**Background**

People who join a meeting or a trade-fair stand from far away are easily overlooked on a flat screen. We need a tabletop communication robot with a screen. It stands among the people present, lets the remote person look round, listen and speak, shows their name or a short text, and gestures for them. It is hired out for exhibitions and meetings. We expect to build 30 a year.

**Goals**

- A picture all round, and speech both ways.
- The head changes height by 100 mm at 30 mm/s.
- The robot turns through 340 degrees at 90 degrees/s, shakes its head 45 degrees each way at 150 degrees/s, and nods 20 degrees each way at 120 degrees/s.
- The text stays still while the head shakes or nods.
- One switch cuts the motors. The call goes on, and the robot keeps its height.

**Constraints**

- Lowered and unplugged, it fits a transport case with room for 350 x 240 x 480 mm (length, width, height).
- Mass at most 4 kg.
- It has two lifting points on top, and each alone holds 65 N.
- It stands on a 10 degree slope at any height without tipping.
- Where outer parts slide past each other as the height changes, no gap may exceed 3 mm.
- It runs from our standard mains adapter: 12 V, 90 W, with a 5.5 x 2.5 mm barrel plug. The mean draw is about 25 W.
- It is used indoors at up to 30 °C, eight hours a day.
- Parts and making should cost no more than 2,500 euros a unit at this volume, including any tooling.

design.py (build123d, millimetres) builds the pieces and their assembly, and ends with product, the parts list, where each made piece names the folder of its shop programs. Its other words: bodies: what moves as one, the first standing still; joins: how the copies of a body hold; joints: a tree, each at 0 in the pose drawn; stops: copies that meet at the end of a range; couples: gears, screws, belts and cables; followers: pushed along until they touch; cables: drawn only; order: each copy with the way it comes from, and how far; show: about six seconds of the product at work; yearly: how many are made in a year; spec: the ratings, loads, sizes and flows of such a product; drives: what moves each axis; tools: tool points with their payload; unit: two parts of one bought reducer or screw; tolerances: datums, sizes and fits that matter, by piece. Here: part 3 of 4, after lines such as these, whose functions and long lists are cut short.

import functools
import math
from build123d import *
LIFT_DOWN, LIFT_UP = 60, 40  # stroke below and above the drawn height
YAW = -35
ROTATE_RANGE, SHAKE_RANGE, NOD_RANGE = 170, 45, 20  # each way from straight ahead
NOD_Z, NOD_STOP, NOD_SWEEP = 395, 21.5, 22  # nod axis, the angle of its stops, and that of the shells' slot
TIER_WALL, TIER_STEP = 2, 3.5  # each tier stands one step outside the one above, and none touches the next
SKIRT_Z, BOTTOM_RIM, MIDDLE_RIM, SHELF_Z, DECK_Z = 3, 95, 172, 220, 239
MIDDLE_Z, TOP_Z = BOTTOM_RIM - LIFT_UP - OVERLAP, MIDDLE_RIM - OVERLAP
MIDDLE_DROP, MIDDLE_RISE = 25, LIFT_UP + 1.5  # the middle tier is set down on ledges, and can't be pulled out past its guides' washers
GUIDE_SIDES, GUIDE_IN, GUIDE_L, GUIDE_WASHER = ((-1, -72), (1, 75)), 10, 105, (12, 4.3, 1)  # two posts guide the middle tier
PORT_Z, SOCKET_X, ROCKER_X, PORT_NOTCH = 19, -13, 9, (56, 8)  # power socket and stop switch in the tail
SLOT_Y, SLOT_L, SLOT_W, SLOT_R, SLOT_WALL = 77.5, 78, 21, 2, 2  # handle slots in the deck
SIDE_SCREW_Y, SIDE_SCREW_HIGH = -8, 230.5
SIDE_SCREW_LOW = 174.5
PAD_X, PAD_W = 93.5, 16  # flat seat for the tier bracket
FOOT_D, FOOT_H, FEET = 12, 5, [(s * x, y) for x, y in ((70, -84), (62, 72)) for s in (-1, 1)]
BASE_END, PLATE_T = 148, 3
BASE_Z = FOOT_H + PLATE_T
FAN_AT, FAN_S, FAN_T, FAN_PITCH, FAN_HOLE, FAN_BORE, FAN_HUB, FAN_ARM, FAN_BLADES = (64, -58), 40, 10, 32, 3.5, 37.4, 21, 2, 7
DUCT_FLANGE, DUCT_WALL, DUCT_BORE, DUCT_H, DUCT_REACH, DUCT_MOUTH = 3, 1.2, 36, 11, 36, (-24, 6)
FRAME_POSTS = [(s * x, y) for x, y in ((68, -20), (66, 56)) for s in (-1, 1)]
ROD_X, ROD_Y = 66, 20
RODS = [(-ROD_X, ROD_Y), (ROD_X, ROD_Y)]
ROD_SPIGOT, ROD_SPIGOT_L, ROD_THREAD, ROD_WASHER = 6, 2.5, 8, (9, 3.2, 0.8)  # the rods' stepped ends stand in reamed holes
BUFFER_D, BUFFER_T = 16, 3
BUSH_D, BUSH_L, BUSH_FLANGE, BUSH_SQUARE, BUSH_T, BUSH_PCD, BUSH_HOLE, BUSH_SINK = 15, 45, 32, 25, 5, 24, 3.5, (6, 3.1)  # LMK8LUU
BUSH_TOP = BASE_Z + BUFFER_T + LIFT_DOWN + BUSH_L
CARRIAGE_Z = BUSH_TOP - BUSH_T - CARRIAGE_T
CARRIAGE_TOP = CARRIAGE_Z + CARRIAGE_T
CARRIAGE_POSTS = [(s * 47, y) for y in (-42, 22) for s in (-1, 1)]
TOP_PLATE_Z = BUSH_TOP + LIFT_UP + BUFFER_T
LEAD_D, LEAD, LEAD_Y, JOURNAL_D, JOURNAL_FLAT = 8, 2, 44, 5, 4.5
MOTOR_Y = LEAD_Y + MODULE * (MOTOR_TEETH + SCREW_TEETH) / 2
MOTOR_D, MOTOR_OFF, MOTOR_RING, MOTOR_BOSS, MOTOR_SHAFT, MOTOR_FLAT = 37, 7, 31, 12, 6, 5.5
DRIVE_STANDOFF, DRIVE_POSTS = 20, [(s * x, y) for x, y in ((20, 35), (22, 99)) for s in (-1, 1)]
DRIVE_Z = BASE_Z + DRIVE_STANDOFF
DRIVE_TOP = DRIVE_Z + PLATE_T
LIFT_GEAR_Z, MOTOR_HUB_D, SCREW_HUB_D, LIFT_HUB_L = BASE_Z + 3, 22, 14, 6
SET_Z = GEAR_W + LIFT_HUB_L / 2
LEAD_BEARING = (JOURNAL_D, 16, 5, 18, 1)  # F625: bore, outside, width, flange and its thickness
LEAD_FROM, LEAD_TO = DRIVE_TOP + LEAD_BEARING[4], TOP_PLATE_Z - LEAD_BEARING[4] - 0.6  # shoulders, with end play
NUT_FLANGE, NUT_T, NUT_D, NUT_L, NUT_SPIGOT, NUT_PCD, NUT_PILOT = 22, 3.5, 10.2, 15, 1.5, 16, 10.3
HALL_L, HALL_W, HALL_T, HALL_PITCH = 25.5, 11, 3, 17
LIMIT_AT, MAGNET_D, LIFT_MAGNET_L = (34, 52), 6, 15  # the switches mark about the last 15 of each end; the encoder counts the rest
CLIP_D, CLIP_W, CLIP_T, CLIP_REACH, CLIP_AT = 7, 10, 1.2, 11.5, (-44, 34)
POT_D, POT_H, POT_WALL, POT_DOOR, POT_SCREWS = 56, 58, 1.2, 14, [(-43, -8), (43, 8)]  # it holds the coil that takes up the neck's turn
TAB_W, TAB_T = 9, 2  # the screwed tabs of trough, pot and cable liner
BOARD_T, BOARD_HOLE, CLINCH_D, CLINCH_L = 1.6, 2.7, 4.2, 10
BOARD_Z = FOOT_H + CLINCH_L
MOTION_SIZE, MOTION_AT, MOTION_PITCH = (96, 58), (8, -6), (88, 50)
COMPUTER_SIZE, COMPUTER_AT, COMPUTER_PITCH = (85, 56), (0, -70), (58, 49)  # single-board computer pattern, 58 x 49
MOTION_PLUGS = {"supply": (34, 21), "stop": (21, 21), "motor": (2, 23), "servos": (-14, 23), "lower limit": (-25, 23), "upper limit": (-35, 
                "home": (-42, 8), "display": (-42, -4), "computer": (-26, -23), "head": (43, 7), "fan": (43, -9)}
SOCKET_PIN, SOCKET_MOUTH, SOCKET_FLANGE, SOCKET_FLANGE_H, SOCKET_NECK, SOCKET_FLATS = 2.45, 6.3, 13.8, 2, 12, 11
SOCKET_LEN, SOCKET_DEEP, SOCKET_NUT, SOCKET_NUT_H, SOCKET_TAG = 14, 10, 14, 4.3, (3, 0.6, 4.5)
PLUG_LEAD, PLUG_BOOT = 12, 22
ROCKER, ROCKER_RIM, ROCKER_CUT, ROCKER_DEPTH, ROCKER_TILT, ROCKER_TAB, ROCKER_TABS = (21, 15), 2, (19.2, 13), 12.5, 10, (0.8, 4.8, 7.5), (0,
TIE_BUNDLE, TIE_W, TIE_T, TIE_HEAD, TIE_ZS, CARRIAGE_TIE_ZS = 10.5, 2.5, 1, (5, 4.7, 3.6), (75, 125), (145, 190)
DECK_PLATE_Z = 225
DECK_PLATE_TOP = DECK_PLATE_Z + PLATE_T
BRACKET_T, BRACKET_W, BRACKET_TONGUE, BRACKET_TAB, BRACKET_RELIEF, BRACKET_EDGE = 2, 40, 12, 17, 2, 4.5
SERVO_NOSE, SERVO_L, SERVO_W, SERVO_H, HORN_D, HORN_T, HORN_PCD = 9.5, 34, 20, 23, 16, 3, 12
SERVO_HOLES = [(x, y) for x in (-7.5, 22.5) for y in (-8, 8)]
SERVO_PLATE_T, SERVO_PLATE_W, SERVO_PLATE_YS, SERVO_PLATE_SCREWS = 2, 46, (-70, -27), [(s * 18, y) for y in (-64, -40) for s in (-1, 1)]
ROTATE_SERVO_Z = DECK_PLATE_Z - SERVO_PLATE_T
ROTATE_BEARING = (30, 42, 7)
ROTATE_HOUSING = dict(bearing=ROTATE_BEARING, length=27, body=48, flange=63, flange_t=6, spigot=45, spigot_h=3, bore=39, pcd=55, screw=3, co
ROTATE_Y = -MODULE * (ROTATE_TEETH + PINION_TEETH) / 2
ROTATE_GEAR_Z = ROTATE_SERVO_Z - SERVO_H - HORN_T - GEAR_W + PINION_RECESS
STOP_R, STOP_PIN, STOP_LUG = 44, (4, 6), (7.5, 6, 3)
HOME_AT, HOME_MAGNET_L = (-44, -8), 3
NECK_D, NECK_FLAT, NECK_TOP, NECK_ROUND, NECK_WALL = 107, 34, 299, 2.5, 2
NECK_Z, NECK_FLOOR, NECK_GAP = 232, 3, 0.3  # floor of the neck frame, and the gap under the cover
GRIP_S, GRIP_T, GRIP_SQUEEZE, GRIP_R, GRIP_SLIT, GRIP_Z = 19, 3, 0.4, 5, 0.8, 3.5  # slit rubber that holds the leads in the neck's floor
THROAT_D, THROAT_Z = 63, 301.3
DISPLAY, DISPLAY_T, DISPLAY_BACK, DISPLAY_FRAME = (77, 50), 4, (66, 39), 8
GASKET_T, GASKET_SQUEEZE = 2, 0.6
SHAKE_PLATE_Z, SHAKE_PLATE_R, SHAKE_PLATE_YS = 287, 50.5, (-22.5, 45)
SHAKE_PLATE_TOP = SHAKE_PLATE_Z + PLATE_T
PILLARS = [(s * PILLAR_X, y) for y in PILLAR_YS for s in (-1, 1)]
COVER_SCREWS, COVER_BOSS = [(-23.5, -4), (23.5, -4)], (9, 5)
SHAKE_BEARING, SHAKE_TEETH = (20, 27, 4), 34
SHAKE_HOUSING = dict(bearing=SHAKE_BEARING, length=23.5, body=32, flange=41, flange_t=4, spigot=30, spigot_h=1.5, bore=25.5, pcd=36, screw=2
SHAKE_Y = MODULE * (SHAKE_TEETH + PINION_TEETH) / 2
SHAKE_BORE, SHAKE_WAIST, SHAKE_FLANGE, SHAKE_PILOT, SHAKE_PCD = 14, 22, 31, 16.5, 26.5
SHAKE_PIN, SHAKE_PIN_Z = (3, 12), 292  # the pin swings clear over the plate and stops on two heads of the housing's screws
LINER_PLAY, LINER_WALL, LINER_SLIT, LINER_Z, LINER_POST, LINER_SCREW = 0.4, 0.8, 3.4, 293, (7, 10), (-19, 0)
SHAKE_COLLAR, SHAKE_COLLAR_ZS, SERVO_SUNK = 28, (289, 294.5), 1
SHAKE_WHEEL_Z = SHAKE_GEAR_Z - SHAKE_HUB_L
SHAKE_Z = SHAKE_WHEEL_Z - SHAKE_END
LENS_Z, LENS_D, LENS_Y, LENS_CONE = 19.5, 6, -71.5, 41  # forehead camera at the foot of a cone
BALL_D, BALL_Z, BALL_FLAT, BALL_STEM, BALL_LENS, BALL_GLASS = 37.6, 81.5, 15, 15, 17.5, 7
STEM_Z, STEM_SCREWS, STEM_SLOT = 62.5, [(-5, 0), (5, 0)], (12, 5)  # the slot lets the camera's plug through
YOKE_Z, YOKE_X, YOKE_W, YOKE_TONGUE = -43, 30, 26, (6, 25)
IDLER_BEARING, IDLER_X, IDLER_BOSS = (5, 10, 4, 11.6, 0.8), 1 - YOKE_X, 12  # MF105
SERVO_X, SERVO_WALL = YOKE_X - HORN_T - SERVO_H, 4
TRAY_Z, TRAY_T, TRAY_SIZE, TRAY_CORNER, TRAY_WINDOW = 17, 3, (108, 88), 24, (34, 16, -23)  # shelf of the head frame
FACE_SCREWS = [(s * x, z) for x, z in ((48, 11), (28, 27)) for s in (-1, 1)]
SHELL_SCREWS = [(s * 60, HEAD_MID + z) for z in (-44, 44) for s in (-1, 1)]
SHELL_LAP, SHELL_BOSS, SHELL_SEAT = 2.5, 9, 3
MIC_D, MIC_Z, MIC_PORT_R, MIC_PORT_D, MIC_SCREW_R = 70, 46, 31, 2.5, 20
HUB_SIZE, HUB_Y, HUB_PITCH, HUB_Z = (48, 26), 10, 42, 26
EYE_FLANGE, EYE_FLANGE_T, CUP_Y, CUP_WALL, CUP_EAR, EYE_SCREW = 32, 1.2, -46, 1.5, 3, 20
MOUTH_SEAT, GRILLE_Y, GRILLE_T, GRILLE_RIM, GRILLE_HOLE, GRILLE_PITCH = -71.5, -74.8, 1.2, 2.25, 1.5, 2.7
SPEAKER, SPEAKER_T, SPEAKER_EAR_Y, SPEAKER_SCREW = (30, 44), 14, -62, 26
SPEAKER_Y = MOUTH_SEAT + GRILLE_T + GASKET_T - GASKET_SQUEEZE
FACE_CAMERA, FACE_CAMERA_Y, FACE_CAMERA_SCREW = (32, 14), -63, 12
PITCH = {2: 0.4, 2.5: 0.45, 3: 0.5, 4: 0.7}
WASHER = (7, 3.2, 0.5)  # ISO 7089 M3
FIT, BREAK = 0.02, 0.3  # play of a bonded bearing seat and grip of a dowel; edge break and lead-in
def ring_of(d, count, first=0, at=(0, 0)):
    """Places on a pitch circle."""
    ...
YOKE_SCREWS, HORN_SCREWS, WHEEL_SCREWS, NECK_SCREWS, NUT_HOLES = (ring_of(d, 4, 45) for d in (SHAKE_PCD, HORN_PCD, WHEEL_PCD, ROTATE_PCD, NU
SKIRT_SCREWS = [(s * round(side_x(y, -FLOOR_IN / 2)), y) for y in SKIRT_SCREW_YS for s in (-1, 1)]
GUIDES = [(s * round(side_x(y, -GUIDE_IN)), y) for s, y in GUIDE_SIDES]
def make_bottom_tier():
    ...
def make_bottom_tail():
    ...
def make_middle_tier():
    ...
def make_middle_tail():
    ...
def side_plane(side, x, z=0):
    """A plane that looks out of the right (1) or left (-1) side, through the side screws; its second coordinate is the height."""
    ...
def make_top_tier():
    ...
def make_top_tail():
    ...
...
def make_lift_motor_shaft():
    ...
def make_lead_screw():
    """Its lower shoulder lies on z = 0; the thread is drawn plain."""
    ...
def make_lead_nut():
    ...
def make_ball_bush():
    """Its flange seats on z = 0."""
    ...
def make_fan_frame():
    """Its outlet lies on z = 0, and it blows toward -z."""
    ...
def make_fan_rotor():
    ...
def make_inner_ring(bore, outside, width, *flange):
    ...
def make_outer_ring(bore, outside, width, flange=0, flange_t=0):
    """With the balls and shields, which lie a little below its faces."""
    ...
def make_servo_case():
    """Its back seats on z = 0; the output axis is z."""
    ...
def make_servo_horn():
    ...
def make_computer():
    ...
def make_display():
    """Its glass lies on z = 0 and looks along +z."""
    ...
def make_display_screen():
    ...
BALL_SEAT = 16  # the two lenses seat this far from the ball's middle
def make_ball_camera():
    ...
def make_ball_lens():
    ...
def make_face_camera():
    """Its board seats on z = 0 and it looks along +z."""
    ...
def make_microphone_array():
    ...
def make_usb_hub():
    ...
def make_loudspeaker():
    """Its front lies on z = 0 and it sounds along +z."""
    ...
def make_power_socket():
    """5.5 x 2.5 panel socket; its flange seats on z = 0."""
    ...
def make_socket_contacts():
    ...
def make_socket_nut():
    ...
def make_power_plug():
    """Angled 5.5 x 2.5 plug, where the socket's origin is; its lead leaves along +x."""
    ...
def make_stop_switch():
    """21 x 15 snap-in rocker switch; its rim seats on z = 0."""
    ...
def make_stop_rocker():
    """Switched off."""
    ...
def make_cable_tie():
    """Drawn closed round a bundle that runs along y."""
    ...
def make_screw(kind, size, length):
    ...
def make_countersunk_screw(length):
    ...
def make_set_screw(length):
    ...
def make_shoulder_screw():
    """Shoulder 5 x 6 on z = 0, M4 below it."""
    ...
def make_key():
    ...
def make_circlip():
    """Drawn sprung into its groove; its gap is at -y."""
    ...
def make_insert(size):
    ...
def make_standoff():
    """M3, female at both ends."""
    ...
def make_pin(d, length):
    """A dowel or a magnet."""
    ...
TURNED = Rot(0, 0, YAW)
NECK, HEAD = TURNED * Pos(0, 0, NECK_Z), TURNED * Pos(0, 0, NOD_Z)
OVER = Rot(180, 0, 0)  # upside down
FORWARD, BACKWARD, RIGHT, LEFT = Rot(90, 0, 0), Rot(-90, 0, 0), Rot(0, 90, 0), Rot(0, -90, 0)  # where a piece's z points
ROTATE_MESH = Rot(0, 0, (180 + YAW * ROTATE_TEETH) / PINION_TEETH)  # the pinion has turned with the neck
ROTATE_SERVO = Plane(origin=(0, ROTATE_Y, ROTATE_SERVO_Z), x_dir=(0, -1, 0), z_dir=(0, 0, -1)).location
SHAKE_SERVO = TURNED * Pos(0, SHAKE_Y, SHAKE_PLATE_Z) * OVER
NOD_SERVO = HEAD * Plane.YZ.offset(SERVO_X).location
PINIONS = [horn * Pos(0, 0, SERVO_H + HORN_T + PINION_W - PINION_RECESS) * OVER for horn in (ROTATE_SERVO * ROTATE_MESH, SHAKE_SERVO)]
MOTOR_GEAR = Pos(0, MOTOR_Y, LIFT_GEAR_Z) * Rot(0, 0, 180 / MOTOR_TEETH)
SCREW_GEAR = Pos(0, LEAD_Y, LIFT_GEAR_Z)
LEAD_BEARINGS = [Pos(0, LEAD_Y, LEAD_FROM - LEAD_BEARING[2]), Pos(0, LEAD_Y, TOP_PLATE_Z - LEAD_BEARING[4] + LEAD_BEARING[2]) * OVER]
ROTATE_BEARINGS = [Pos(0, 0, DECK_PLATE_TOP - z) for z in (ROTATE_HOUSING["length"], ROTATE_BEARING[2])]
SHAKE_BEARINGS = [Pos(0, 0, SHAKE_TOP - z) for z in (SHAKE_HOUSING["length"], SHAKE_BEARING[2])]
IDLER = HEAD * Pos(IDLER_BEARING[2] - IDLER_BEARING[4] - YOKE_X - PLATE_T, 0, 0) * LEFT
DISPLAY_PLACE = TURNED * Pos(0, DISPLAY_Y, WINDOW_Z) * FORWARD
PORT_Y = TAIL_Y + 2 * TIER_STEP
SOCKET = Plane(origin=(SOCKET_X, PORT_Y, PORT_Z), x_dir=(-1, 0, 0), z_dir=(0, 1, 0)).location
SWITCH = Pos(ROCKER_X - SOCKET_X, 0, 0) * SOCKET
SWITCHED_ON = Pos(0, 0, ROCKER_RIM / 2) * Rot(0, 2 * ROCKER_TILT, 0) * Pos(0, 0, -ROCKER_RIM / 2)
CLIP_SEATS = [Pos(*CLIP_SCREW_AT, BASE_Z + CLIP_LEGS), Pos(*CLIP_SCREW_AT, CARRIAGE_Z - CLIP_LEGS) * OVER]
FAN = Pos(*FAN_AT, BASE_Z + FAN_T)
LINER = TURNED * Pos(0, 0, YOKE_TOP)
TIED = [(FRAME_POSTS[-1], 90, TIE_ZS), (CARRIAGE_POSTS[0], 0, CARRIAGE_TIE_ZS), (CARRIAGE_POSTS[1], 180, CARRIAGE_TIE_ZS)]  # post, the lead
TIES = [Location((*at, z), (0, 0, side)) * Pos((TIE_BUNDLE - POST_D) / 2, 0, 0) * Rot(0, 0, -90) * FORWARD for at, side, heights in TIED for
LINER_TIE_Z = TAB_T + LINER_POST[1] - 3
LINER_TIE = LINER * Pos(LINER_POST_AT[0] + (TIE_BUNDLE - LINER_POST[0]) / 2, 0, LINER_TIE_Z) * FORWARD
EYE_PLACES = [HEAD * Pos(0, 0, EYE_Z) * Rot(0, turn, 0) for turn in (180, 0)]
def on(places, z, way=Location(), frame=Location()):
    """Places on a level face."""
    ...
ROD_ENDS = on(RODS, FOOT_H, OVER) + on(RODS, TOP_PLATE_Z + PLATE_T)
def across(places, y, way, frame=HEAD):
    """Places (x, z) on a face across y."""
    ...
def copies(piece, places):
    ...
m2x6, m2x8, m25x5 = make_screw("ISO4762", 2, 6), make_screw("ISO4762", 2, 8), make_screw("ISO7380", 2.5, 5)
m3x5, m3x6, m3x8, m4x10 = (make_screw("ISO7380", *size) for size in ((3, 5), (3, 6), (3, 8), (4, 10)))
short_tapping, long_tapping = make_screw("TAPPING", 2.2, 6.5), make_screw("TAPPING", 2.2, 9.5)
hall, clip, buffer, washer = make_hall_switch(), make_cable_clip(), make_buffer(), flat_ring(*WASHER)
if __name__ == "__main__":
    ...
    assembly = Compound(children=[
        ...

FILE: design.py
        Pos(*MOTION_AT, BOARD_Z) * make_motion_board(),  # Motion board-1
        Pos(*COMPUTER_AT, BOARD_Z) * make_computer(),  # Computer-1
        *copies(m25x5, on(MOTION_HOLES + COMPUTER_HOLES, BOARD_Z + BOARD_T)),  # Board screw
        *copies(clip, [Pos(*CLIP_AT, BASE_Z), Pos(*CLIP_AT, CARRIAGE_Z) * OVER]),  # Cable clip
        *copies(washer, CLIP_SEATS),  # Clip washer
        *copies(m3x6, [seat * Pos(0, 0, WASHER[2]) for seat in CLIP_SEATS]),  # Clip screw
        Pos(CLIP_AT[0], 0, BASE_Z) * make_loop_trough(),  # Loop trough-1
        *copies(m3x5, on(TROUGH_SCREWS, BASE_Z + TAB_T)),  # Trough screw
        FAN * OVER * make_fan_frame(),  # Fan frame-1
        FAN * OVER * make_fan_rotor(),  # Fan rotor-1
        FAN * make_fan_duct(),  # Fan duct-1
        *copies(make_screw("ISO7380", 3, 16), on(FAN_HOLES, DUCT_FLANGE, frame=FAN)),  # Fan screw
        # lift drive
        *copies(make_standoff(), on(DRIVE_POSTS, BASE_Z)),  # Drive standoff
        *copies(m3x6, on(DRIVE_POSTS, FOOT_H, OVER)),  # Standoff screw
        Pos(0, 0, DRIVE_Z) * make_drive_plate(),  # Drive plate-1
        *copies(m3x6, on(DRIVE_POSTS, DRIVE_TOP)),  # Drive plate screw
        Pos(0, MOTOR_Y, DRIVE_TOP) * OVER * make_lift_motor(),  # Lift motor-1
        MOTOR_GEAR * Pos(0, 0, DRIVE_TOP - LIFT_GEAR_Z) * Rot(0, 0, 90) * OVER * make_lift_motor_shaft(),  # Lift motor shaft-1
        *copies(washer, on(MOTOR_SCREWS, DRIVE_Z, OVER)),  # Motor washer
        *copies(m3x6, on(MOTOR_SCREWS, DRIVE_Z - WASHER[2], OVER)),  # Motor screw with thread lock
        MOTOR_GEAR * make_motor_gear(),  # Motor gear-1
        SCREW_GEAR * make_screw_gear(),  # Screw gear-1
        MOTOR_GEAR * Pos(MOTOR_FLAT - MOTOR_SHAFT / 2 + 8, 0, SET_Z) * RIGHT * make_set_screw(8),  # Motor set screw with thread lock-1
        SCREW_GEAR * Pos(JOURNAL_FLAT - JOURNAL_D / 2 + 4, 0, SET_Z) * RIGHT * make_set_screw(4),  # Gear set screw with thread lock-1
        *copies(make_outer_ring(*LEAD_BEARING), LEAD_BEARINGS),  # Lead bearing outer ring
        *copies(make_inner_ring(*LEAD_BEARING), LEAD_BEARINGS),  # Lead bearing inner ring
        Pos(0, LEAD_Y, LEAD_FROM) * make_lead_screw(),  # Lead screw-1
        Pos(0, LEAD_Y, CARRIAGE_Z) * make_lead_nut(),  # Lead nut-1
        *copies(hall, [Pos(*LIMIT_AT, DRIVE_TOP), Pos(*LIMIT_AT, TOP_PLATE_Z) * OVER]),  # Limit switch
        *copies(m3x6, on(hall_holes(LIMIT_AT), DRIVE_TOP + HALL_T) + on(hall_holes(LIMIT_AT), TOP_PLATE_Z - HALL_T, OVER)),  # Limit switch screw
        # frame
        *copies(make_guide_rod(), on(RODS, BASE_Z)),  # Guide rod
        *copies(make_frame_post(), on(FRAME_POSTS, BASE_Z)),  # Frame post
        *copies(buffer, on(RODS, BASE_Z) + on(RODS, TOP_PLATE_Z - BUFFER_T)),  # Buffer
        Pos(0, 0, TOP_PLATE_Z) * make_top_plate(),  # Top plate-1
        *copies(flat_ring(*ROD_WASHER), ROD_ENDS),  # Rod washer
        *copies(m3x8, [end * Pos(0, 0, ROD_WASHER[2]) for end in ROD_ENDS]),  # Rod screw with thread lock
        *copies(m4x10, on(FRAME_POSTS, FOOT_H, OVER) + on(FRAME_POSTS, TOP_PLATE_Z + PLATE_T)),  # Frame screw
        *copies(make_guide_post(), on(GUIDES, BASE_Z)),  # Guide post
        *copies(flat_ring(*GUIDE_WASHER), on(GUIDES, BASE_Z + GUIDE_L)),  # Guide washer
        *copies(make_screw("ISO7380", 4, 8), on(GUIDES, FOOT_H, OVER) + on(GUIDES, BASE_Z + GUIDE_L + GUIDE_WASHER[2])),  # Guide screw with thread lock
        *copies(make_cable_tie(), TIES + [LINER_TIE]),  # Cable tie
        # carriage
        Pos(0, 0, CARRIAGE_Z) * make_carriage_plate(),  # Carriage plate-1
        *copies(make_ball_bush(), on(RODS, CARRIAGE_TOP)),  # Ball bush
        *copies(make_screw("ISO4762", 3, 6), on(BUSH_SCREWS, BUSH_TOP - BUSH_SINK[1])),  # Bush screw with thread lock
        Pos(0, 0, CARRIAGE_TOP) * make_coil_pot(),  # Coil pot-1
        *copies(m3x6, on(POT_SCREWS, CARRIAGE_TOP + TAB_T)),  # Pot screw
        *copies(m3x8, on(NUT_SCREWS, CARRIAGE_TOP)),  # Nut screw with thread lock
        Pos(*LIMIT_AT, CARRIAGE_TOP - LIFT_MAGNET_L) * make_pin(MAGNET_D, LIFT_MAGNET_L),  # Lift magnet-1
        *copies(make_carriage_post(), on(CARRIAGE_POSTS, CARRIAGE_TOP)),  # Carriage post
        *copies(m4x10, on(CARRIAGE_POSTS, CARRIAGE_Z, OVER) + on(CARRIAGE_POSTS, DECK_PLATE_TOP)),  # Carriage screw with thread lock
        # deck plate and rotate joint
        Pos(0, 0, DECK_PLATE_Z) * make_deck_plate(),  # Deck plate-1
        *copies(make_handle(), on([(0, -SLOT_Y), (0, SLOT_Y)], DECK_PLATE_TOP)),  # Handle
        *copies(m3x8, on(HANDLE_FEET, DECK_PLATE_Z, OVER)),  # Handle screw
        *copies(make_tier_bracket(), [Pos(s * PAD_X, SIDE_SCREW_Y, DECK_PLATE_Z) * Rot(0, 0, 90 - 90 * s) for s in (-1, 1)]),  # Tier bracket
        *copies(m3x5, on(BRACKET_SCREWS, DECK_PLATE_Z - BRACKET_T, OVER)),  # Bracket screw
        Pos(0, 0, DECK_PLATE_Z) * make_rotate_housing(),  # Rotate housing-1
        *copies(m3x8, on(housing_screws(ROTATE_HOUSING), DECK_PLATE_TOP)),  # Rotate housing screw
        *copies(make_outer_ring(*ROTATE_BEARING), ROTATE_BEARINGS),  # Rotate bearing outer ring
        *copies(make_inner_ring(*ROTATE_BEARING), ROTATE_BEARINGS),  # Rotate bearing inner ring
        TURNED * Pos(0, 0, ROTATE_SPINDLE_Z) * make_rotate_spindle(),  # Rotate spindle-1
        TURNED * Pos(0, 0, ROTATE_GEAR_Z) * make_rotate_wheel(),  # Rotate wheel-1
        *copies(m2x8, on(WHEEL_SCREWS, ROTATE_GEAR_Z, OVER, TURNED)),  # Wheel screw with thread lock
        *copies(make_servo_case(), [ROTATE_SERVO, SHAKE_SERVO, NOD_SERVO]),  # Servo case
        *copies(make_servo_horn(), [ROTATE_SERVO * ROTATE_MESH, SHAKE_SERVO, NOD_SERVO]),  # Servo horn
        Pos(0, 0, ROTATE_SERVO_Z) * make_servo_plate(),  # Servo plate-1
        *copies(m3x5, on(SERVO_PLATE_SCREWS, ROTATE_SERVO_Z, OVER)),  # Servo plate screw
        *copies(make_countersunk_screw(6), on(ROTATE_SERVO_SCREWS, DECK_PLATE_Z)),  # Rotate servo screw
        *copies(make_countersunk_screw(6), on(SHAKE_SERVO_SCREWS, SHAKE_PLATE_TOP - SERVO_SUNK, frame=TURNED)),  # Shake servo screw
        *copies(make_servo_pinion(), PINIONS),  # Servo pinion
        *copies(m2x8, [p for pinion in PINIONS for p in on(HORN_SCREWS, 0, OVER, pinion)]),  # Pinion screw with thread lock
        Pos(0, -STOP_R, DECK_PLATE_Z) * make_pin(*STOP_PIN),  # Rotate stop pin-1
        Pos(*HOME_AT, DECK_PLATE_Z - HALL_T) * Rot(0, 0, 90) * hall,  # Home switch-1
        *copies(m3x6, on(hall_holes(HOME_AT, False), DECK_PLATE_Z - HALL_T, OVER)),  # Home switch screw
        # neck and shake joint
        NECK * make_neck_frame(),  # Neck frame-1
        *copies(m3x6, on(NECK_SCREWS, NECK_FLOOR, frame=NECK)),  # Neck frame screw with thread lock
        *copies(make_insert(3), on(PILLARS, SHAKE_PLATE_Z, frame=TURNED)),  # Pillar insert
        NECK * Pos(*HOME_AT, 0) * make_pin(MAGNET_D, HOME_MAGNET_L),  # Home magnet-1
        NECK * Pos(0, 0, GRIP_Z) * make_lead_grip(),  # Lead grip-1
        TURNED * Pos(0, 0, SHAKE_PLATE_Z) * make_shake_plate(),  # Shake plate-1
        *copies(m3x8, on(PILLARS, SHAKE_PLATE_TOP, frame=TURNED)),  # Shake plate screw
        TURNED * Pos(0, 0, SHAKE_PLATE_Z) * make_shake_housing(),  # Shake housing-1
        *copies(m2x6, on(housing_screws(SHAKE_HOUSING), SHAKE_PLATE_TOP, frame=TURNED)),  # Shake housing screw with thread lock
        *copies(make_outer_ring(*SHAKE_BEARING), SHAKE_BEARINGS),  # Shake bearing outer ring
        *copies(make_inner_ring(*SHAKE_BEARING), SHAKE_BEARINGS),  # Shake bearing inner ring
        TURNED * Pos(0, 0, SHAKE_Z) * make_shake_spindle(),  # Shake spindle-1
        TURNED * Pos(0, -SHAKE_BORE / 2 - BREAK, SHAKE_PIN_Z) * FORWARD * make_pin(*SHAKE_PIN),  # Shake stop pin-1
        TURNED * Pos(KEY_FLOOR, 0, SHAKE_Z + KEY_AT) * RIGHT * make_key(),  # Shake key-1
        TURNED * Pos(0, 0, SHAKE_WHEEL_Z) * make_shake_wheel(),  # Shake wheel-1
        TURNED * Pos(0, 0, SHAKE_Z + GROOVE_FROM) * make_circlip(),  # Shake circlip-1
        NECK * make_neck_cover(),  # Neck cover-1
        *copies(m3x8, on(COVER_SCREWS, SHAKE_PLATE_TOP + COVER_BOSS[1], frame=TURNED)),  # Cover screw
        DISPLAY_PLACE * Pos(0, 0, -DISPLAY_T - GASKET_T) * make_display_gasket(),  # Display gasket-1
        DISPLAY_PLACE * make_display(),  # Display-1
        DISPLAY_PLACE * make_display_screen(),  # Display screen-1
        NECK * make_display_bezel(),  # Display bezel-1
        *copies(make_insert(2), across(BEZEL_SCREWS, DISPLAY_Y, FORWARD, NECK)),  # Bezel insert
        *copies(make_countersunk_screw(6), across(BEZEL_SCREWS, -NECK_FLAT, FORWARD, NECK)),  # Bezel screw
        TURNED * Pos(0, 0, THROAT_Z) * make_throat_ring(),  # Throat ring-1
        # tiers
        Pos(0, 0, SKIRT_Z) * make_bottom_tier(),  # Bottom tier-1
        Pos(0, 0, SKIRT_Z) * make_bottom_tail(),  # Bottom tail-1

        *copies(m3x5, on(SKIRT_SCREWS, SKIRT_Z, OVER)),  # Skirt screw
        SOCKET * make_power_socket(),  # Power socket-1
        SOCKET * make_socket_contacts(),  # Power socket contacts-1
        SOCKET * make_socket_nut(),  # Power socket nut-1
        SOCKET * make_power_plug(),  # Power plug-1
        SWITCH * make_stop_switch(),  # Motor stop switch-1
        SWITCH * SWITCHED_ON * make_stop_rocker(),  # Motor stop rocker-1
        Pos(0, 0, MIDDLE_Z) * make_middle_tier(),  # Middle tier-1
        Pos(0, 0, MIDDLE_Z) * make_middle_tail(),  # Middle tail-1
        Pos(0, 0, TOP_Z) * make_top_tier(),  # Top tier-1
        Pos(0, 0, TOP_Z) * make_top_tail(),  # Top tail-1
        *copies(make_countersunk_screw(6), [side_plane(s, PAD_X + 4 - BREAK, z).location for s in (-1, 1) for z in (SIDE_SCREW_LOW, SIDE_SCREW_HIGH)]),  # Side screw
        Pos(0, 0, DECK_Z) * make_deck_collar(),  # Deck collar-1
        # nod joint
        HEAD * make_yoke(),  # Yoke-1
        *copies(m2x6, on(YOKE_SCREWS, YOKE_Z + PLATE_T, frame=HEAD)),  # Yoke screw with thread lock
        LINER * make_cable_liner(),  # Cable liner-1
        LINER * Pos(*LINER_SCREW, TAB_T) * m3x5,  # Liner screw-1
        *copies(make_screw("ISO4762", 2, 5), on(HORN_SCREWS, SERVO_H + HORN_T + PLATE_T, frame=NOD_SERVO)),  # Horn screw with thread lock
        IDLER * make_outer_ring(*IDLER_BEARING),  # Idler bearing outer ring-1
        IDLER * make_inner_ring(*IDLER_BEARING),  # Idler bearing inner ring-1
        HEAD * Pos(IDLER_X, 0, 0) * LEFT * make_insert(4),  # Idler insert-1
        HEAD * Pos(IDLER_X, 0, 0) * LEFT * make_shoulder_screw(),  # Idler pin with thread lock-1
        HEAD * make_head_frame(),  # Head frame-1
        *copies(m2x8, on(SERVO_HOLES, -SERVO_WALL, OVER, NOD_SERVO)),  # Nod servo screw
        # head
        HEAD * Pos(0, HUB_Y, HUB_Z) * make_usb_hub(),  # USB hub-1
        *copies(short_tapping, on(HUB_SCREWS, HUB_Z + BOARD_T, frame=HEAD)),  # Hub screw
        HEAD * make_head_cap(),  # Head cap-1
        *copies(make_screw("TAPPING", 2.9, 9.5), on(CAP_POSTS, TRAY_Z, OVER, HEAD)),  # Cap screw
        HEAD * Pos(0, 0, BALL_Z) * make_ball_camera(),  # Ball camera-1
        *copies(make_ball_lens(), across([(0, BALL_Z)], -BALL_SEAT, FORWARD) + across([(0, BALL_Z)], BALL_SEAT, BACKWARD)),  # Ball camera lens
        *copies(m2x8, on(STEM_SCREWS, CAP_CEILING, OVER, HEAD)),  # Stem screw
        HEAD * Pos(0, 0, MIC_Z) * make_microphone_array(),  # Microphone array-1
        *copies(short_tapping, on(MIC_SCREWS, MIC_Z, OVER, HEAD)),  # Microphone screw
        HEAD * make_head_front(),  # Head front shell-1
        *copies(make_insert(3), across(FACE_SCREWS, TRAY_FRONT, BACKWARD) + across(SHELL_SCREWS, 0, BACKWARD)),  # Head insert
        *copies(make_eye_diffuser(), EYE_PLACES),  # Eye diffuser
        *copies(make_light_cup(), EYE_PLACES),  # Light cup
        *copies(make_eye_board(), across(EYES, CUP_Y + BOARD_T, FORWARD)),  # Eye board
        *copies(long_tapping, across(EYE_SCREWS, CUP_Y + BOARD_T, BACKWARD)),  # Eye screw
        HEAD * mouth_plane(MOUTH_SEAT).location * make_mouth_grille(),  # Mouth grille-1
        HEAD * mouth_plane(MOUTH_SEAT + GRILLE_T + GASKET_T).location * make_speaker_gasket(),  # Speaker gasket-1
        HEAD * mouth_plane(SPEAKER_Y).location * make_loudspeaker(),  # Loudspeaker-1
        *copies(long_tapping, across(SPEAKER_SCREWS, SPEAKER_EAR_Y + 2, BACKWARD)),  # Speaker screw
        HEAD * Pos(0, FACE_CAMERA_Y, LENS_Z) * FORWARD * make_face_camera(),  # Face camera-1
        *copies(short_tapping, across(FACE_CAMERA_SCREWS, FACE_CAMERA_Y + BOARD_T, BACKWARD)),  # Face camera screw
        *copies(m3x8, across(FACE_SCREWS, TRAY_FRONT + TRAY_T, BACKWARD)),  # Face screw
        HEAD * make_head_rear(),  # Head rear shell-1
        *copies(m3x8, across(SHELL_SCREWS, SHELL_SEAT, BACKWARD)),  # Shell screw
    ])


# ================================================================ product
def named(name, first, last=None):
    """The copies first to last of a piece, or its first so many."""
    return [f"{name}-{k}" for k in (range(first, last + 1) if last else range(1, first + 1))]


def one(*names):
    return [f"{name}-1" for name in names]


def rings(bearing, k):
    return [f"{bearing} outer ring-{k}", f"{bearing} inner ring-{k}"]


def turned(x, y, z):
    """A point or direction of the neck or head, in the frame of the base."""
    return [round(v, 3) for v in (TURNED * Pos(x, y, z)).position]


def made(material, finish, *names):
    return {name: {"folder": name.lower().replace(" ", "_"), "material": material, "finish": finish} for name in names}


def bought(name, what, material, finish, grams, threads=None, **more):
    return {name: {"bought": what, "material": material, "finish": finish, "grams": grams, **({"threads": threads} if threads else {}), **more}}


def standard(what, *names, **more):
    return {name: {"bought": what, **more} for name in names}


def female(size, places, z0, z1):
    return [{"male": False, "d": size, "pitch": PITCH[size], "from": [x, y, z0], "to": [x, y, z1]} for x, y in places]


def male(size, z0, z1, pitch=None):
    return [{"male": True, "d": size, "pitch": pitch or PITCH[size], "from": [0, 0, z0], "to": [0, 0, z1]}]


def bearing(name, what, outer, inner):
    return bought(f"{name} outer ring", what, "bearing steel 100Cr6", "steel", outer) | bought(f"{name} inner ring", what, "bearing steel 100Cr6", "steel", inner)


def put(copies, way=None, travel=30):
    step = {"put": [copies] if isinstance(copies, str) else copies}
    return step | {"from": way, "travel": travel} if way else step


def group(name, way, travel, *steps):
    """Built aside, then put on as one."""
    return [{"group": name, "steps": list(steps)}, put(f"@{name}", way, travel)]


AXIS = [(0, 0)]
ABOVE, BELOW, REAR, EAST, WEST = [0, 0, 1], [0, 0, -1], [0, 1, 0], [1, 0, 0], [-1, 0, 0]
FACE, NAPE, HORN_SIDE, IDLER_SIDE = turned(0, -1, 0), turned(0, 1, 0), turned(1, 0, 0), turned(-1, 0, 0)
WHITE, COOL_WHITE = "#f4f4f5 paint", "#eceef1 paint"
MOTOR_UNIT = "gear motor 37 mm, 12 V, 600 rpm, 0.06 N m, encoder"
SCREW_UNIT = "lead screw Tr8 x 2, machined ends, with flanged brass nut"
SERVO_UNIT = "bus servo 12 V 0.8 A, 288:1, 0.3 N m, 1 N m stall, 71 rpm, absolute encoder, multi-turn"
DISPLAY_UNIT = "serial text display 3.2 inch, 5 V 0.15 A, with dimmer output"
CAMERA_UNIT = "360 degree ball camera, USB, 5 V 0.4 A"
SOCKET_UNIT = "DC barrel socket DC-099, metal body, panel 5.5 x 2.5, M12, 30 V 10 A"
SWITCH_UNIT = "rectangular rocker switch 21 x 15, cut-out 19.2 x 13, 1-pole, 6 A"
HALL_UNIT = "Hall switch, flat case, either pole at 5 mT, 5 V 5 mA, open collector"
FAN_UNIT = "axial fan 40 x 40 x 10, 12 V, 11 m3/h"

PIECES = {
    **made("aluminium 5052-H32", "aluminium", "Base plate", "Top plate", "Drive plate", "Carriage plate", "Deck plate", "Servo plate", "Shake plate", "Tier bracket", "Yoke"),
    **made("aluminium 6061-T6", "aluminium", "Frame post", "Carriage post", "Guide post", "Rotate housing", "Rotate spindle", "Shake housing", "Shake spindle", "Servo pinion"),
    **made("acetal (POM)", "white plastic", "Rotate wheel", "Shake wheel"),
    **made("free-cutting steel 11SMnPb30", "blackened steel", "Motor gear"),
    **made("brass C360", "brass", "Screw gear"),
    **made("mild steel S235", COOL_WHITE, "Handle"),
    **made("PETG", WHITE, "Bottom tier", "Bottom tail"),
    **made("PETG", COOL_WHITE, "Middle tier", "Middle tail", "Top tier", "Top tail"),
    **made("PA12", WHITE, "Deck collar", "Neck cover", "Display bezel", "Head front shell", "Head rear shell", "Head cap"),
    **made("PA12", "white plastic", "Neck frame", "Head frame", "Fan duct", "Loop trough", "Coil pot", "Cable liner"),
    **made("PA12", "black plastic", "Light cup"),
    **made("resin", "#ffffff opal plastic", "Eye diffuser"),
    **made("resin", "black plastic", "Mouth grille"),
    **made("rubber NBR", "black rubber", "Buffer", "Lead grip"),
    **made("foam", "light grey foam", "Throat ring"),
    **made("foam", "black foam", "Display gasket", "Speaker gasket"),
    **made("FR4", "green plastic", "Motion board"),
    **made("FR4", "white plastic", "Eye board"),
    **bought("Lift motor", MOTOR_UNIT, "steel", "zinc steel", 159, female(3, ring_of(MOTOR_RING, 6, 30, (0, -MOTOR_OFF)), 0, -3)),
    **bought("Lift motor shaft", MOTOR_UNIT, "steel", "steel", 7),
    **bought("Lead screw", SCREW_UNIT, "stainless steel 304", "stainless steel", 45),
    **bought("Lead nut", SCREW_UNIT, "brass", "brass", 12, female(3, NUT_HOLES, 0, -NUT_T)),
    **bought("Guide rod", "hardened and ground shaft 8 h6 x 151, both ends stepped to 6 x 2.5 and tapped M3", "hardened shaft steel", "chrome", 60,
             female(3, AXIS, -ROD_SPIGOT_L, ROD_THREAD - ROD_SPIGOT_L) + female(3, AXIS, FRAME_POST_L + ROD_SPIGOT_L, FRAME_POST_L + ROD_SPIGOT_L - ROD_THREAD)),
    **bought("Ball bush", "linear ball bush LMK8LUU, 8 x 15 x 45, long, square flange, 431 N", "bearing steel", "ground steel", 46),
    **bought("Fan frame", FAN_UNIT, "PBT-GF30", "black plastic", 9.9),
    **bought("Fan rotor", FAN_UNIT, "PBT-GF30", "dark grey plastic", 6.8),
    **bearing("Lead bearing", "flanged ball bearing F625-ZZ, 5 x 16 x 5", 4.2, 1.3),
    **bearing("Rotate bearing", "thin section bearing 30 x 42 x 7, radial, 2.9 kN", 16, 9),
    **bearing("Shake bearing", "thin section ball bearing 6704-ZZ, 20 x 27 x 4", 3.7, 2.1),
    **bearing("Idler bearing", "flanged ball bearing MF105-ZZ, 5 x 10 x 4", 1, 0.4),
    **bought("Servo case", SERVO_UNIT, "plastic", "black plastic", 21, female(2, SERVO_HOLES, 0, 5)),
    **bought("Servo horn", SERVO_UNIT, "aluminium", "black paint", 2, female(2, HORN_SCREWS, SERVO_H + HORN_T, SERVO_H + 0.1)),
    **bought("Limit switch", HALL_UNIT, "plastic", "black plastic", 1.5),
    **bought("Home switch", HALL_UNIT, "plastic", "black plastic", 1.5),
    **bought("Computer", "single-board computer 85 x 56 with heat sink and radio, 5 V 1.5 A", "FR4", "green plastic", 55),
    **bought("Display", DISPLAY_UNIT, "plastic", "black plastic", 32),
    **bought("Display screen", DISPLAY_UNIT, "glass", "#2b86dc plastic", 7),
    **bought("Ball camera", CAMERA_UNIT, "aluminium", "#3a3f47 paint", 26, female(2, STEM_SCREWS, STEM_Z - BALL_Z, STEM_Z - BALL_Z + 5)),
    **bought("Ball camera lens", CAMERA_UNIT, "glass", "black plastic", 1.5),
    **bought("Face camera", "board camera, USB, 5 V 0.15 A", "FR4", "black plastic", 3),
    **bought("Microphone array", "four-microphone array with echo cancelling and 3 W amplifier, USB, 5 V 1 A", "FR4", "black plastic", 14),
    **bought("USB hub", "self-powered USB hub board, three ports of 1.5 A, 12 V in, with step-down converter 5 V 3 A", "FR4", "green plastic", 10),
    **bought("Loudspeaker", "enclosed loudspeaker 4 ohm 3 W", "plastic", "black plastic", 18),
    **bought("Power socket", SOCKET_UNIT, "zinc", "nickel", 7, male(SOCKET_NECK, -SOCKET_LEN, 0, 1)),
    **bought("Power socket contacts", SOCKET_UNIT, "brass", "nickel", 0.55),
    **bought("Power socket nut", SOCKET_UNIT, "brass", "nickel", 2, [male(SOCKET_NECK, -TIER_WALL - SOCKET_NUT_H, -TIER_WALL, 1)[0] | {"male": False}]),
    **bought("Power plug", "angled DC plug 5.5 x 2.5 of the mains adapter, 12 V 7.5 A", "PVC", "grey plastic", 6),
    **bought("Motor stop switch", SWITCH_UNIT, "PA6", "black plastic", 2.8),
    **bought("Motor stop rocker", SWITCH_UNIT, "PA6", "red plastic", 0.9),
    **bought("Cable tie", "nylon cable tie 2.5 wide, closed on 10.5", "PA6", "white plastic", 0.3, flexible=True),
    **bought("Cable clip", "nylon P-clip 7 mm, 10 wide, M4, black", "PA6", "black plastic", 0.7, flexible=True),
    **bought("Drive standoff", "hexagon standoff M3 x 20, female-female, 5.5 across flats, brass", "brass", "brass", 3.5,
             female(3, AXIS, 0, DRIVE_STANDOFF / 2) + female(3, AXIS, DRIVE_STANDOFF, DRIVE_STANDOFF / 2)),
    **bought("Idler pin with thread lock", "shoulder screw 5 x 6, M4, 12.9", "steel", "blackened steel", 3.4, male(4, -2, -8)),
    **bought("Shake stop pin", "hardened dowel pin 3 m6 x 12, steel, ISO 8734", "hardened steel, 60 HRC", "ground steel", 0.66),
    **bought("Shake key", "parallel key DIN6885 A 3 x 3 x 10, steel C45", "steel C45", "bright steel", 0.66),
    **bought("Shake circlip", "shaft circlip DIN 471 20 x 1.2, groove 19 x 1.3", "spring steel", "blackened spring steel", 1.3, flexible=True),
    **bought("Rod washer", "large or penny washer ISO7093 M3, 9 x 0.8, zinc steel", "steel", "zinc steel", 0.35),
    **bought("Guide washer", "large or penny washer ISO7093 M4, 12 x 1, zinc steel", "steel", "zinc steel", 0.77),
    **standard("FOOT 12x5", "Foot"),
    **standard("STANDOFF M2.5x10", "Board standoff"),
    **standard("ISO7380 M2.5x5", "Board screw"),
    **standard("ISO7380 M3x5", "Bracket screw", "Servo plate screw", "Skirt screw", "Trough screw", "Liner screw"),
    **standard("ISO7380 M3x6", "Clip screw", "Standoff screw", "Drive plate screw", "Motor screw with thread lock", "Limit switch screw", "Home switch screw", "Neck frame screw with thread lock", "Pot screw"),
    **standard("ISO7380 M3x8", "Rod screw with thread lock", "Nut screw with thread lock", "Handle screw", "Rotate housing screw", "Shake plate screw", "Cover screw", "Face screw", "Shell screw"),
    **standard("ISO7380 M3x16", "Fan screw"),
    **standard("ISO7380 M4x8", "Guide screw with thread lock"),
    **standard("ISO7380 M4x10", "Frame screw", "Carriage screw with thread lock"),
    **standard("ISO4762 M2x5", "Horn screw with thread lock"),
    **standard("ISO4762 M2x6", "Shake housing screw with thread lock", "Yoke screw with thread lock"),
    **standard("ISO4762 M2x8", "Wheel screw with thread lock", "Pinion screw with thread lock", "Nod servo screw", "Stem screw"),
    **standard("ISO4762 M3x6", "Bush screw with thread lock"),
    **standard("ISO10642 M2x6", "Rotate servo screw", "Shake servo screw"),
    **standard("ISO10642 M2x6", "Bezel screw", "Side screw", finish="zinc steel"),
    **standard("ISO4026 M3x4", "Gear set screw with thread lock"),
    **standard("ISO4026 M3x8", "Motor set screw with thread lock"),
    **standard("ISO7089 M3", "Motor washer", "Clip washer"),
    **standard("TAPPING 2.2x6.5", "Hub screw", "Microphone screw", "Face camera screw"),
    **standard("TAPPING 2.2x9.5", "Eye screw", "Speaker screw"),
    **standard("TAPPING 2.9x9.5", "Cap screw"),
    **standard("INSERT M2x4", "Bezel insert"),
    **standard("INSERT M3x5", "Pillar insert", "Head insert"),
    **standard("INSERT M4x6", "Idler insert"),
    **standard("ISO2338 4x6", "Rotate stop pin"),
    **standard("MAGNET 6x15", "Lift magnet"),
    **standard("MAGNET 6x3", "Home magnet"),
}

BODIES = {
    "base": one("Base plate"),
    "stop rocker": one("Motor stop rocker"),
    "fan rotor": one("Fan rotor"),
    "motor shaft": one("Lift motor shaft", "Motor gear", "Motor set screw with thread lock"),
    "lead screw": one("Lead screw", "Screw gear", "Gear set screw with thread lock") + named("Lead bearing inner ring", 2),
    "middle tier": one("Middle tier", "Middle tail"),
    "carriage": one("Carriage plate", "Lead nut", "Lift magnet", "Deck plate", "Rotate housing", "Servo plate", "Servo case", "Rotate stop pin", "Home switch", "Top tier", "Top tail", "Deck collar", "Coil pot")
    + ["Cable clip-2", "Clip washer-2", "Clip screw-2"] + named("Ball bush", 2) + named("Bush screw with thread lock", 8) + named("Pot screw", 2) + named("Cable tie", 3, 6)
    + named("Nut screw with thread lock", 4) + named("Carriage post", 4) + named("Carriage screw with thread lock", 8)
    + named("Handle", 2) + named("Handle screw", 4) + named("Tier bracket", 2) + named("Bracket screw", 4) + named("Rotate housing screw", 4) + named("Rotate bearing outer ring", 2)
    + named("Rotate servo screw", 4) + named("Servo plate screw", 4) + named("Home switch screw", 2) + named("Side screw", 4),
    "rotate pinion": one("Servo horn", "Servo pinion") + named("Pinion screw with thread lock", 4),
    "neck": one("Rotate spindle", "Rotate wheel", "Neck frame", "Home magnet", "Lead grip", "Shake plate", "Shake housing", "Neck cover", "Display gasket", "Display", "Display screen", "Display bezel", "Throat ring")
    + ["Servo case-2"] + named("Rotate bearing inner ring", 2) + named("Wheel screw with thread lock", 4) + named("Neck frame screw with thread lock", 4) + named("Pillar insert", 4) + named("Shake plate screw", 4)
    + named("Shake housing screw with thread lock", 3) + named("Shake bearing outer ring", 2) + named("Shake servo screw", 4) + named("Cover screw", 2) + named("Bezel insert", 2) + named("Bezel screw", 2),
    "shake pinion": ["Servo horn-2", "Servo pinion-2"] + named("Pinion screw with thread lock", 5, 8),
    "yoke": one("Shake spindle", "Cable liner", "Liner screw", "Shake stop pin", "Shake key", "Shake wheel", "Shake circlip", "Yoke", "Idler bearing outer ring") + ["Servo horn-3", "Cable tie-7"]
    + named("Shake bearing inner ring", 2) + named("Yoke screw with thread lock", 4) + named("Horn screw with thread lock", 4),
    "head": one("Head frame", "Idler bearing inner ring", "Idler insert", "Idler pin with thread lock", "USB hub", "Head cap", "Ball camera", "Microphone array", "Head front shell", "Mouth grille", "Speaker gasket",
                "Loudspeaker", "Face camera", "Head rear shell") + ["Servo case-3"]
    + named("Nod servo screw", 4) + named("Hub screw", 2) + named("Cap screw", 4) + named("Ball camera lens", 2) + named("Stem screw", 2) + named("Microphone screw", 3) + named("Head insert", 8)
    + named("Eye diffuser", 2) + named("Light cup", 2) + named("Eye board", 2) + named("Eye screw", 4) + named("Speaker screw", 2) + named("Face camera screw", 2) + named("Face screw", 4) + named("Shell screw", 4),
}


def joined(how, *pairs):
    return [[a, b, how] for several, b in pairs for a in ([several] if isinstance(several, str) else several)]


JOINS = joined(
    "glue", (named("Foot", 4) + named("Buffer", 2), "Base plate-1"), (named("Buffer", 3, 4), "Top plate-1"), ("Lift magnet-1", "Carriage plate-1"), ("Home magnet-1", "Neck frame-1"),
    ("Bottom tail-1", "Bottom tier-1"), ("Middle tail-1", "Middle tier-1"), (one("Top tail", "Deck collar"), "Top tier-1"),
    ("Throat ring-1", "Neck cover-1"), ("Speaker gasket-1", "Mouth grille-1"), (named("Ball camera lens", 2), "Ball camera-1"), (named("Eye diffuser", 2), "Head front shell-1"),
    # bearing rings are bonded with retaining compound
    (named("Rotate bearing inner ring", 2), "Rotate spindle-1"), (named("Shake bearing inner ring", 2), "Shake spindle-1"),
    (named("Rotate bearing outer ring", 2), "Rotate housing-1"), (named("Shake bearing outer ring", 2), "Shake housing-1"), ("Idler bearing outer ring-1", "Yoke-1"),
    ("Lead bearing outer ring-1", "Drive plate-1"), ("Lead bearing outer ring-2", "Top plate-1"),
) + joined(
    "press", ("Rotate stop pin-1", "Deck plate-1"), ("Shake stop pin-1", "Shake spindle-1"), ("Lead grip-1", "Neck frame-1"),
    (named("Board standoff", 8), "Base plate-1"),  # clinched: the sheet flows into their grooves
    # the knurled inserts are melted in
    (named("Pillar insert", 4), "Neck frame-1"), (named("Bezel insert", 2), "Neck cover-1"), ("Idler insert-1", "Head frame-1"), (named("Head insert", 8), "Head front shell-1"),
    ("Power plug-1", "Power socket contacts-1"),  # held by the socket's spring contact and pulled by hand
) + joined("snap", ("Motor stop switch-1", "Bottom tail-1"), ("Shake circlip-1", "Shake spindle-1")) + joined(
    "tie", (named("Cable tie", 2), "Frame post-4"), (named("Cable tie", 3, 4), "Carriage post-1"), (named("Cable tie", 5, 6), "Carriage post-2"), ("Cable tie-7", "Cable liner-1"),
)


def hinge(name, on, moves, at, axis=ABOVE, span=None):
    return {"name": name, "type": "hinge", "on": on, "moves": moves, "at": at, "axis": axis} | ({"range": span} if span else {})


JOINTS = [
    {"name": "extend", "type": "slide", "on": "base", "moves": "carriage", "at": [0, ROD_Y, CARRIAGE_Z], "axis": ABOVE, "range": [-LIFT_DOWN, LIFT_UP]},
    {"name": "middle tier", "type": "slide", "on": "base", "moves": "middle tier", "at": [0, 0, BOTTOM_RIM], "axis": ABOVE, "range": [-MIDDLE_DROP, MIDDLE_RISE]},
    hinge("lead screw", "base", "lead screw", [0, LEAD_Y, LEAD_FROM]),
    hinge("lift motor", "base", "motor shaft", [0, MOTOR_Y, DRIVE_TOP]),
    hinge("fan", "base", "fan rotor", [*FAN_AT, BASE_Z + FAN_T]),
    hinge("rotate", "carriage", "neck", [0, 0, DECK_PLATE_Z], span=[-ROTATE_RANGE - YAW, ROTATE_RANGE - YAW]),
    hinge("rotate pinion", "carriage", "rotate pinion", [0, ROTATE_Y, ROTATE_SERVO_Z - SERVO_H]),
    hinge("shake", "neck", "yoke", [0, 0, SHAKE_PLATE_Z], span=[-SHAKE_RANGE, SHAKE_RANGE]),
    hinge("shake pinion", "neck", "shake pinion", turned(0, SHAKE_Y, SHAKE_PLATE_Z - SERVO_H)),
    hinge("nod", "yoke", "head", [0, 0, NOD_Z], HORN_SIDE, [-NOD_RANGE, NOD_RANGE]),
    hinge("motor stop", "base", "stop rocker", [ROCKER_X, PORT_Y + ROCKER_RIM / 2, PORT_Z], span=[-2 * ROCKER_TILT, 0]) | {"holds_by": one("Motor stop switch", "Motor stop rocker")},
]


def servo_unit(k):
    """A servo with its pinion."""
    return put([f"Servo case-{k}", f"Servo horn-{k}"]), put(f"Servo pinion-{k}", BELOW), put(named("Pinion screw with thread lock", 4 * k - 3, 4 * k), BELOW)


def tier_unit(name):
    return put(f"{name} tier-1"), put(f"{name} tail-1", REAR)


# The rods stand in reamed holes, and the left bush, the lead nut and the upper lead bearing in pilots. The right bush and the lift drive
# have play on their screws: these go in once the frame is closed, first the bush's with the carriage raised to the top plate, then the
# drive's with the carriage let down. The bottom and the top tier are centred on the middle one with 1.5 mm shims.
# Leads are threaded with their plugs on, the largest plug first; grip and liner are then slipped over them by their slits.
# The display is plugged in front of its window. Each servo is powered to its zero before its gear or yoke goes on.
ORDER = [
    put("Base plate-1"), put(named("Board standoff", 8), BELOW), put(named("Foot", 4), BELOW),
    put(one("Motion board", "Computer"), ABOVE), put(named("Board screw", 8), ABOVE), put("Cable clip-1", ABOVE), put("Clip washer-1", ABOVE), put("Clip screw-1", ABOVE),
    put("Loop trough-1", ABOVE), put(named("Trough screw", 2), ABOVE, 40), put(one("Fan frame", "Fan rotor"), ABOVE), put("Fan duct-1", ABOVE), put(named("Fan screw", 2), ABOVE),
    *group("lift drive", ABOVE, 60,
           put("Drive plate-1"), put(rings("Lead bearing", 1), ABOVE), put("Limit switch-1", ABOVE), put(named("Limit switch screw", 2), ABOVE),
           put(one("Lift motor", "Lift motor shaft"), ABOVE), put(named("Motor washer", 3), BELOW), put(named("Motor screw with thread lock", 3), BELOW), put("Motor gear-1", BELOW),
           put("Motor set screw with thread lock-1", [round(v, 3) for v in (MOTOR_GEAR * Pos(1, 0, 0)).position - MOTOR_GEAR.position]),
           put(one("Lead screw", "Lead nut"), ABOVE, 100), put("Screw gear-1", BELOW), put("Gear set screw with thread lock-1", EAST),
           put(named("Drive standoff", 4), BELOW), put(named("Drive plate screw", 4), ABOVE)),
    put(named("Guide rod", 2), ABOVE), put(named("Rod washer", 2), BELOW), put(named("Rod screw with thread lock", 2), BELOW), put(named("Buffer", 2), ABOVE, 160),
    *group("carriage", ABOVE, 110,
           put("Carriage plate-1"), put("Ball bush-1", ABOVE, 50), put(named("Bush screw with thread lock", 4), ABOVE),
           put("Lift magnet-1", BELOW), put("Cable clip-2", BELOW), put("Clip washer-2", BELOW), put("Clip screw-2", BELOW),
           put(named("Carriage post", 4), ABOVE), put(named("Carriage screw with thread lock", 4), BELOW), put("Coil pot-1", ABOVE, 120), put(named("Pot screw", 2), ABOVE, 60)),
    put("Ball bush-2", ABOVE, 160), put(named("Nut screw with thread lock", 4), ABOVE, 60),
    put(named("Frame post", 4), ABOVE, 120), put(named("Frame screw", 4), BELOW),
    *group("top plate", ABOVE, 90,
           put("Top plate-1"), put(rings("Lead bearing", 2), BELOW), put(named("Buffer", 3, 4), BELOW), put("Limit switch-2", BELOW), put(named("Limit switch screw", 3, 4), BELOW)),
    put(named("Rod washer", 3, 4), ABOVE), put(named("Rod screw with thread lock", 3, 4), ABOVE), put(named("Frame screw", 5, 8), ABOVE),
    put(named("Bush screw with thread lock", 5, 8), ABOVE, 60), put(named("Standoff screw", 4), BELOW),
    put(named("Guide post", 2), ABOVE, 120), put(named("Guide screw with thread lock", 2), BELOW),
    *group("deck", ABOVE, 70,
           put("Deck plate-1"), put("Rotate stop pin-1", ABOVE), put(named("Handle", 2), ABOVE), put(named("Handle screw", 4), BELOW),
           put(named("Tier bracket", 2), BELOW), put(named("Bracket screw", 4), BELOW), put("Home switch-1", BELOW), put(named("Home switch screw", 2), BELOW),
           *group("rotate unit", BELOW, 30,
                  put("Rotate housing-1"), put(rings("Rotate bearing", 1), BELOW), put(rings("Rotate bearing", 2), ABOVE), put("Rotate spindle-1", ABOVE, 40),
                  put("Rotate wheel-1", BELOW), put(named("Wheel screw with thread lock", 4), BELOW)),
           put(named("Rotate housing screw", 4), ABOVE),
           *group("rotate servo", BELOW, 45, *servo_unit(1), put("Servo plate-1", ABOVE), put(named("Rotate servo screw", 4), ABOVE)), put(named("Servo plate screw", 4), BELOW)),
    put(named("Carriage screw with thread lock", 5, 8), ABOVE), put(named("Cable tie", 6)) | {"in_place": "tied"},
    *group("neck frame", ABOVE, 30, put("Neck frame-1"), put(named("Pillar insert", 4), ABOVE), put("Home magnet-1", ABOVE, 70)),
    put(named("Neck frame screw with thread lock", 4), ABOVE, 70), put("Lead grip-1", ABOVE, 70),
    *group("shake unit", ABOVE, 60,
           put("Shake plate-1"),
           *group("shake housing", BELOW, 30, put("Shake housing-1"), put(rings("Shake bearing", 1), BELOW), put(rings("Shake bearing", 2), ABOVE)),
           put(named("Shake housing screw with thread lock", 3), ABOVE), *group("shake spindle", ABOVE, 60, put("Shake spindle-1"), put("Shake stop pin-1", FACE)),
           put("Shake key-1", HORN_SIDE), put("Shake wheel-1", BELOW), put("Shake circlip-1", BELOW), *group("shake servo", BELOW, 50, *servo_unit(2)), put(named("Shake servo screw", 4), ABOVE)),
    put(named("Shake plate screw", 4), ABOVE),
    *group("neck cover", ABOVE, 130, put("Neck cover-1"), put(named("Bezel insert", 2), FACE), put("Display gasket-1", FACE), put("Throat ring-1", ABOVE)),
    put(named("Cover screw", 2), ABOVE, 80), put(one("Display", "Display screen"), FACE, 20), put("Display bezel-1", FACE, 15), put(named("Bezel screw", 2), FACE),
    *group("bottom tier", BELOW, 110, *tier_unit("Bottom"), put(one("Power socket", "Power socket contacts"), REAR), put("Power socket nut-1", [0, -1, 0]), put(one("Motor stop switch", "Motor stop rocker"), REAR)),
    put(named("Skirt screw", 6), BELOW),
    *group("middle tier", ABOVE, 320, *tier_unit("Middle")), put(named("Guide washer", 2), ABOVE, 70), put(named("Guide screw with thread lock", 3, 4), ABOVE, 70),
    *group("top tier", ABOVE, 200, *tier_unit("Top"), put("Deck collar-1", ABOVE)),
    put(named("Side screw", 2), WEST), put(named("Side screw", 3, 4), EAST),
    *group("yoke", ABOVE, 20, put("Yoke-1"), put(rings("Idler bearing", 1), IDLER_SIDE)),
    put(named("Yoke screw with thread lock", 4), ABOVE, 70), put("Cable liner-1", ABOVE, 130), put("Liner screw-1", ABOVE, 70), put("Cable tie-7") | {"in_place": "tied"},
    *group("head core", ABOVE, 50,
           put("Head frame-1"), put("Idler insert-1", IDLER_SIDE, 50), put(["Servo case-3", "Servo horn-3"], HORN_SIDE, 60), put(named("Nod servo screw", 4), IDLER_SIDE, 60),
           put("USB hub-1", ABOVE), put(named("Hub screw", 2), ABOVE),
           *group("cap", ABOVE, 30,
                  put("Head cap-1"), put(one("Ball camera") + named("Ball camera lens", 2), ABOVE), put(named("Stem screw", 2), BELOW, 50),
                  put("Microphone array-1", BELOW, 40), put(named("Microphone screw", 3), BELOW, 40)),
           put(named("Cap screw", 4), BELOW, 40)),
    put(named("Horn screw with thread lock", 4), HORN_SIDE), put("Idler pin with thread lock-1", IDLER_SIDE, 40),
    *group("face", FACE, 100,
           put("Head front shell-1"), put(named("Head insert", 8), NAPE, 60), put(named("Eye diffuser", 2), NAPE, 90), put(named("Light cup", 2), NAPE, 90),
           put(named("Eye board", 2), NAPE, 60), put(named("Eye screw", 4), NAPE, 60), put("Mouth grille-1", NAPE, 90), put("Speaker gasket-1", NAPE, 90),
           put("Loudspeaker-1", NAPE, 90), put(named("Speaker screw", 2), NAPE, 90), put("Face camera-1", NAPE, 90), put(named("Face camera screw", 2), NAPE, 90)),
    put(named("Face screw", 4), NAPE, 110), put("Head rear shell-1", NAPE, 90), put(named("Shell screw", 4), NAPE, 60),
    put("Power plug-1", REAR),
]


def cable(d, finish, *points):
    """Points are (body, place, direction); those on the neck and the yoke are given before the neck is turned, those on the head about the nod axis."""
    through = []
    for body, (x, y, z), way in points:
        if body in ("base", "carriage"):
            through.append([body, [x, y, z], list(way)])
        else:
            through.append([body, turned(x, y, z + NOD_Z * (body == "head")), turned(*way)])
    return {"d": d, "finish": finish, "through": through}


def on_board(plug, way=1, aside=0, behind=0):
    """A lead leaves (1) or enters (-1) a plug of the motion board."""
    x, y = MOTION_PLUGS[plug]
    return "base", (MOTION_AT[0] + x + aside, MOTION_AT[1] + y + behind, BOARD_Z + BOARD_T + 4), (0, 0, way)


def rolling_loop(across, outward):
    """From the clip on the base to the clip under the carriage; the lead's place in the bundle is given across and outward."""
    x, y, lift = CLIP_AT[0] + across, CLIP_AT[1], CLIP_T + CLIP_D / 2 - outward
    low, high = BASE_Z + lift, CARRIAGE_Z - lift
    stops = (y - CLIP_W / 2, y + CLIP_W / 2, y + LOOP_LEG)
    return [("base", (x, at, low), (0, 1, 0)) for at in stops] + [("carriage", (x, at, high), (0, -1, 0)) for at in stops[::-1]]


def bore_run(body, x, y, z0, z1):
    """Straight up or down."""
    return [(body, (x, y, z), (0, 0, 1 if z1 > z0 else -1)) for z in (z0, z1)]


def polar(r, angle, z):
    return round(r * math.cos(math.radians(angle)), 2), round(r * math.sin(math.radians(angle)), 2), round(z, 2)


def along_post(k, body, z0, z1, aside=0):
    """A lead's run through the ties of a post, so many degrees from their middle."""
    (x, y), side, _ = TIED[k]
    dx, dy, _ = polar(TIE_BUNDLE / 2, side + aside, 0)
    return bore_run(body, x + dx, y + dy, z0, z1)


def coil(lead, first):
    """A lead's turns in the pot from the angle first, and its way up the rotate spindle and through its hole in the grip."""
    hole = GRIP_ORDER.index(lead)
    place = -hole % 4 - 4 * (lead == "servos")  # its place in the stack of four, from below
    last, rise = COIL_END - 90 * place, COIL_PITCH / (2 * math.pi * COIL_R)
    turns = [("carriage", polar(COIL_R, a, COIL_Z + COIL_PITCH * (a / 360 + place / 4)), polar(1, a + 90, rise)) for a in range(first, last + 1, 90)]
    top = turns[-1][1][2]
    return turns + [("carriage", polar(0.75 * COIL_R, last + 70, top + 8), polar(1, last + 185, 0.7)), ("carriage", polar(GRIP_R, last + 180 + YAW, top + 30), (0, 0, 1)),
                    *bore_run("neck", *polar(GRIP_R, 90 * hole, 0)[:2], NECK_Z + GRIP_Z - 2, NECK_Z + GRIP_Z + GRIP_T)]


def up_spindle(y, tied=None):
    """The leads lie in a row in the liner; one that is tied goes on to that place beside its post."""
    return bore_run("yoke", 0, y, SHAKE_Z + 7, YOKE_TOP) + (bore_run("yoke", *tied, *(YOKE_TOP + LINER_TIE_Z + s * TIE_W / 2 for s in (-1, 1))) if tied else [])


LOOP_LEG = 40  # the loop's legs, which are its slack for the stroke
LAY = {"usb": (1.9, 0), "head": (0.1, -2.3), "servos": (-2.05, -1), "home": (-2.1, 1.3), "display": (0, 2.25)}  # the clips hold these five together
GRIP_ORDER = ("head", "servos", "usb", "display")
COIL_R, COIL_PITCH, COIL_Z, COIL_END = 20, 14, CARRIAGE_TOP - 4.5, 1260  # three turns, which open to 24 and close to 17 as the neck turns
BLACK, RED = "black rubber", "red plastic"
CABLES = [
    # lead of the mains adapter
    cable(5, "grey rubber", ("base", (SOCKET_X - PLUG_BOOT, PORT_Y + PLUG_LEAD, PORT_Z), (-1, 0, 0)), ("base", (-63, 181, 2.5), (-1, -0.2, -0.3))),
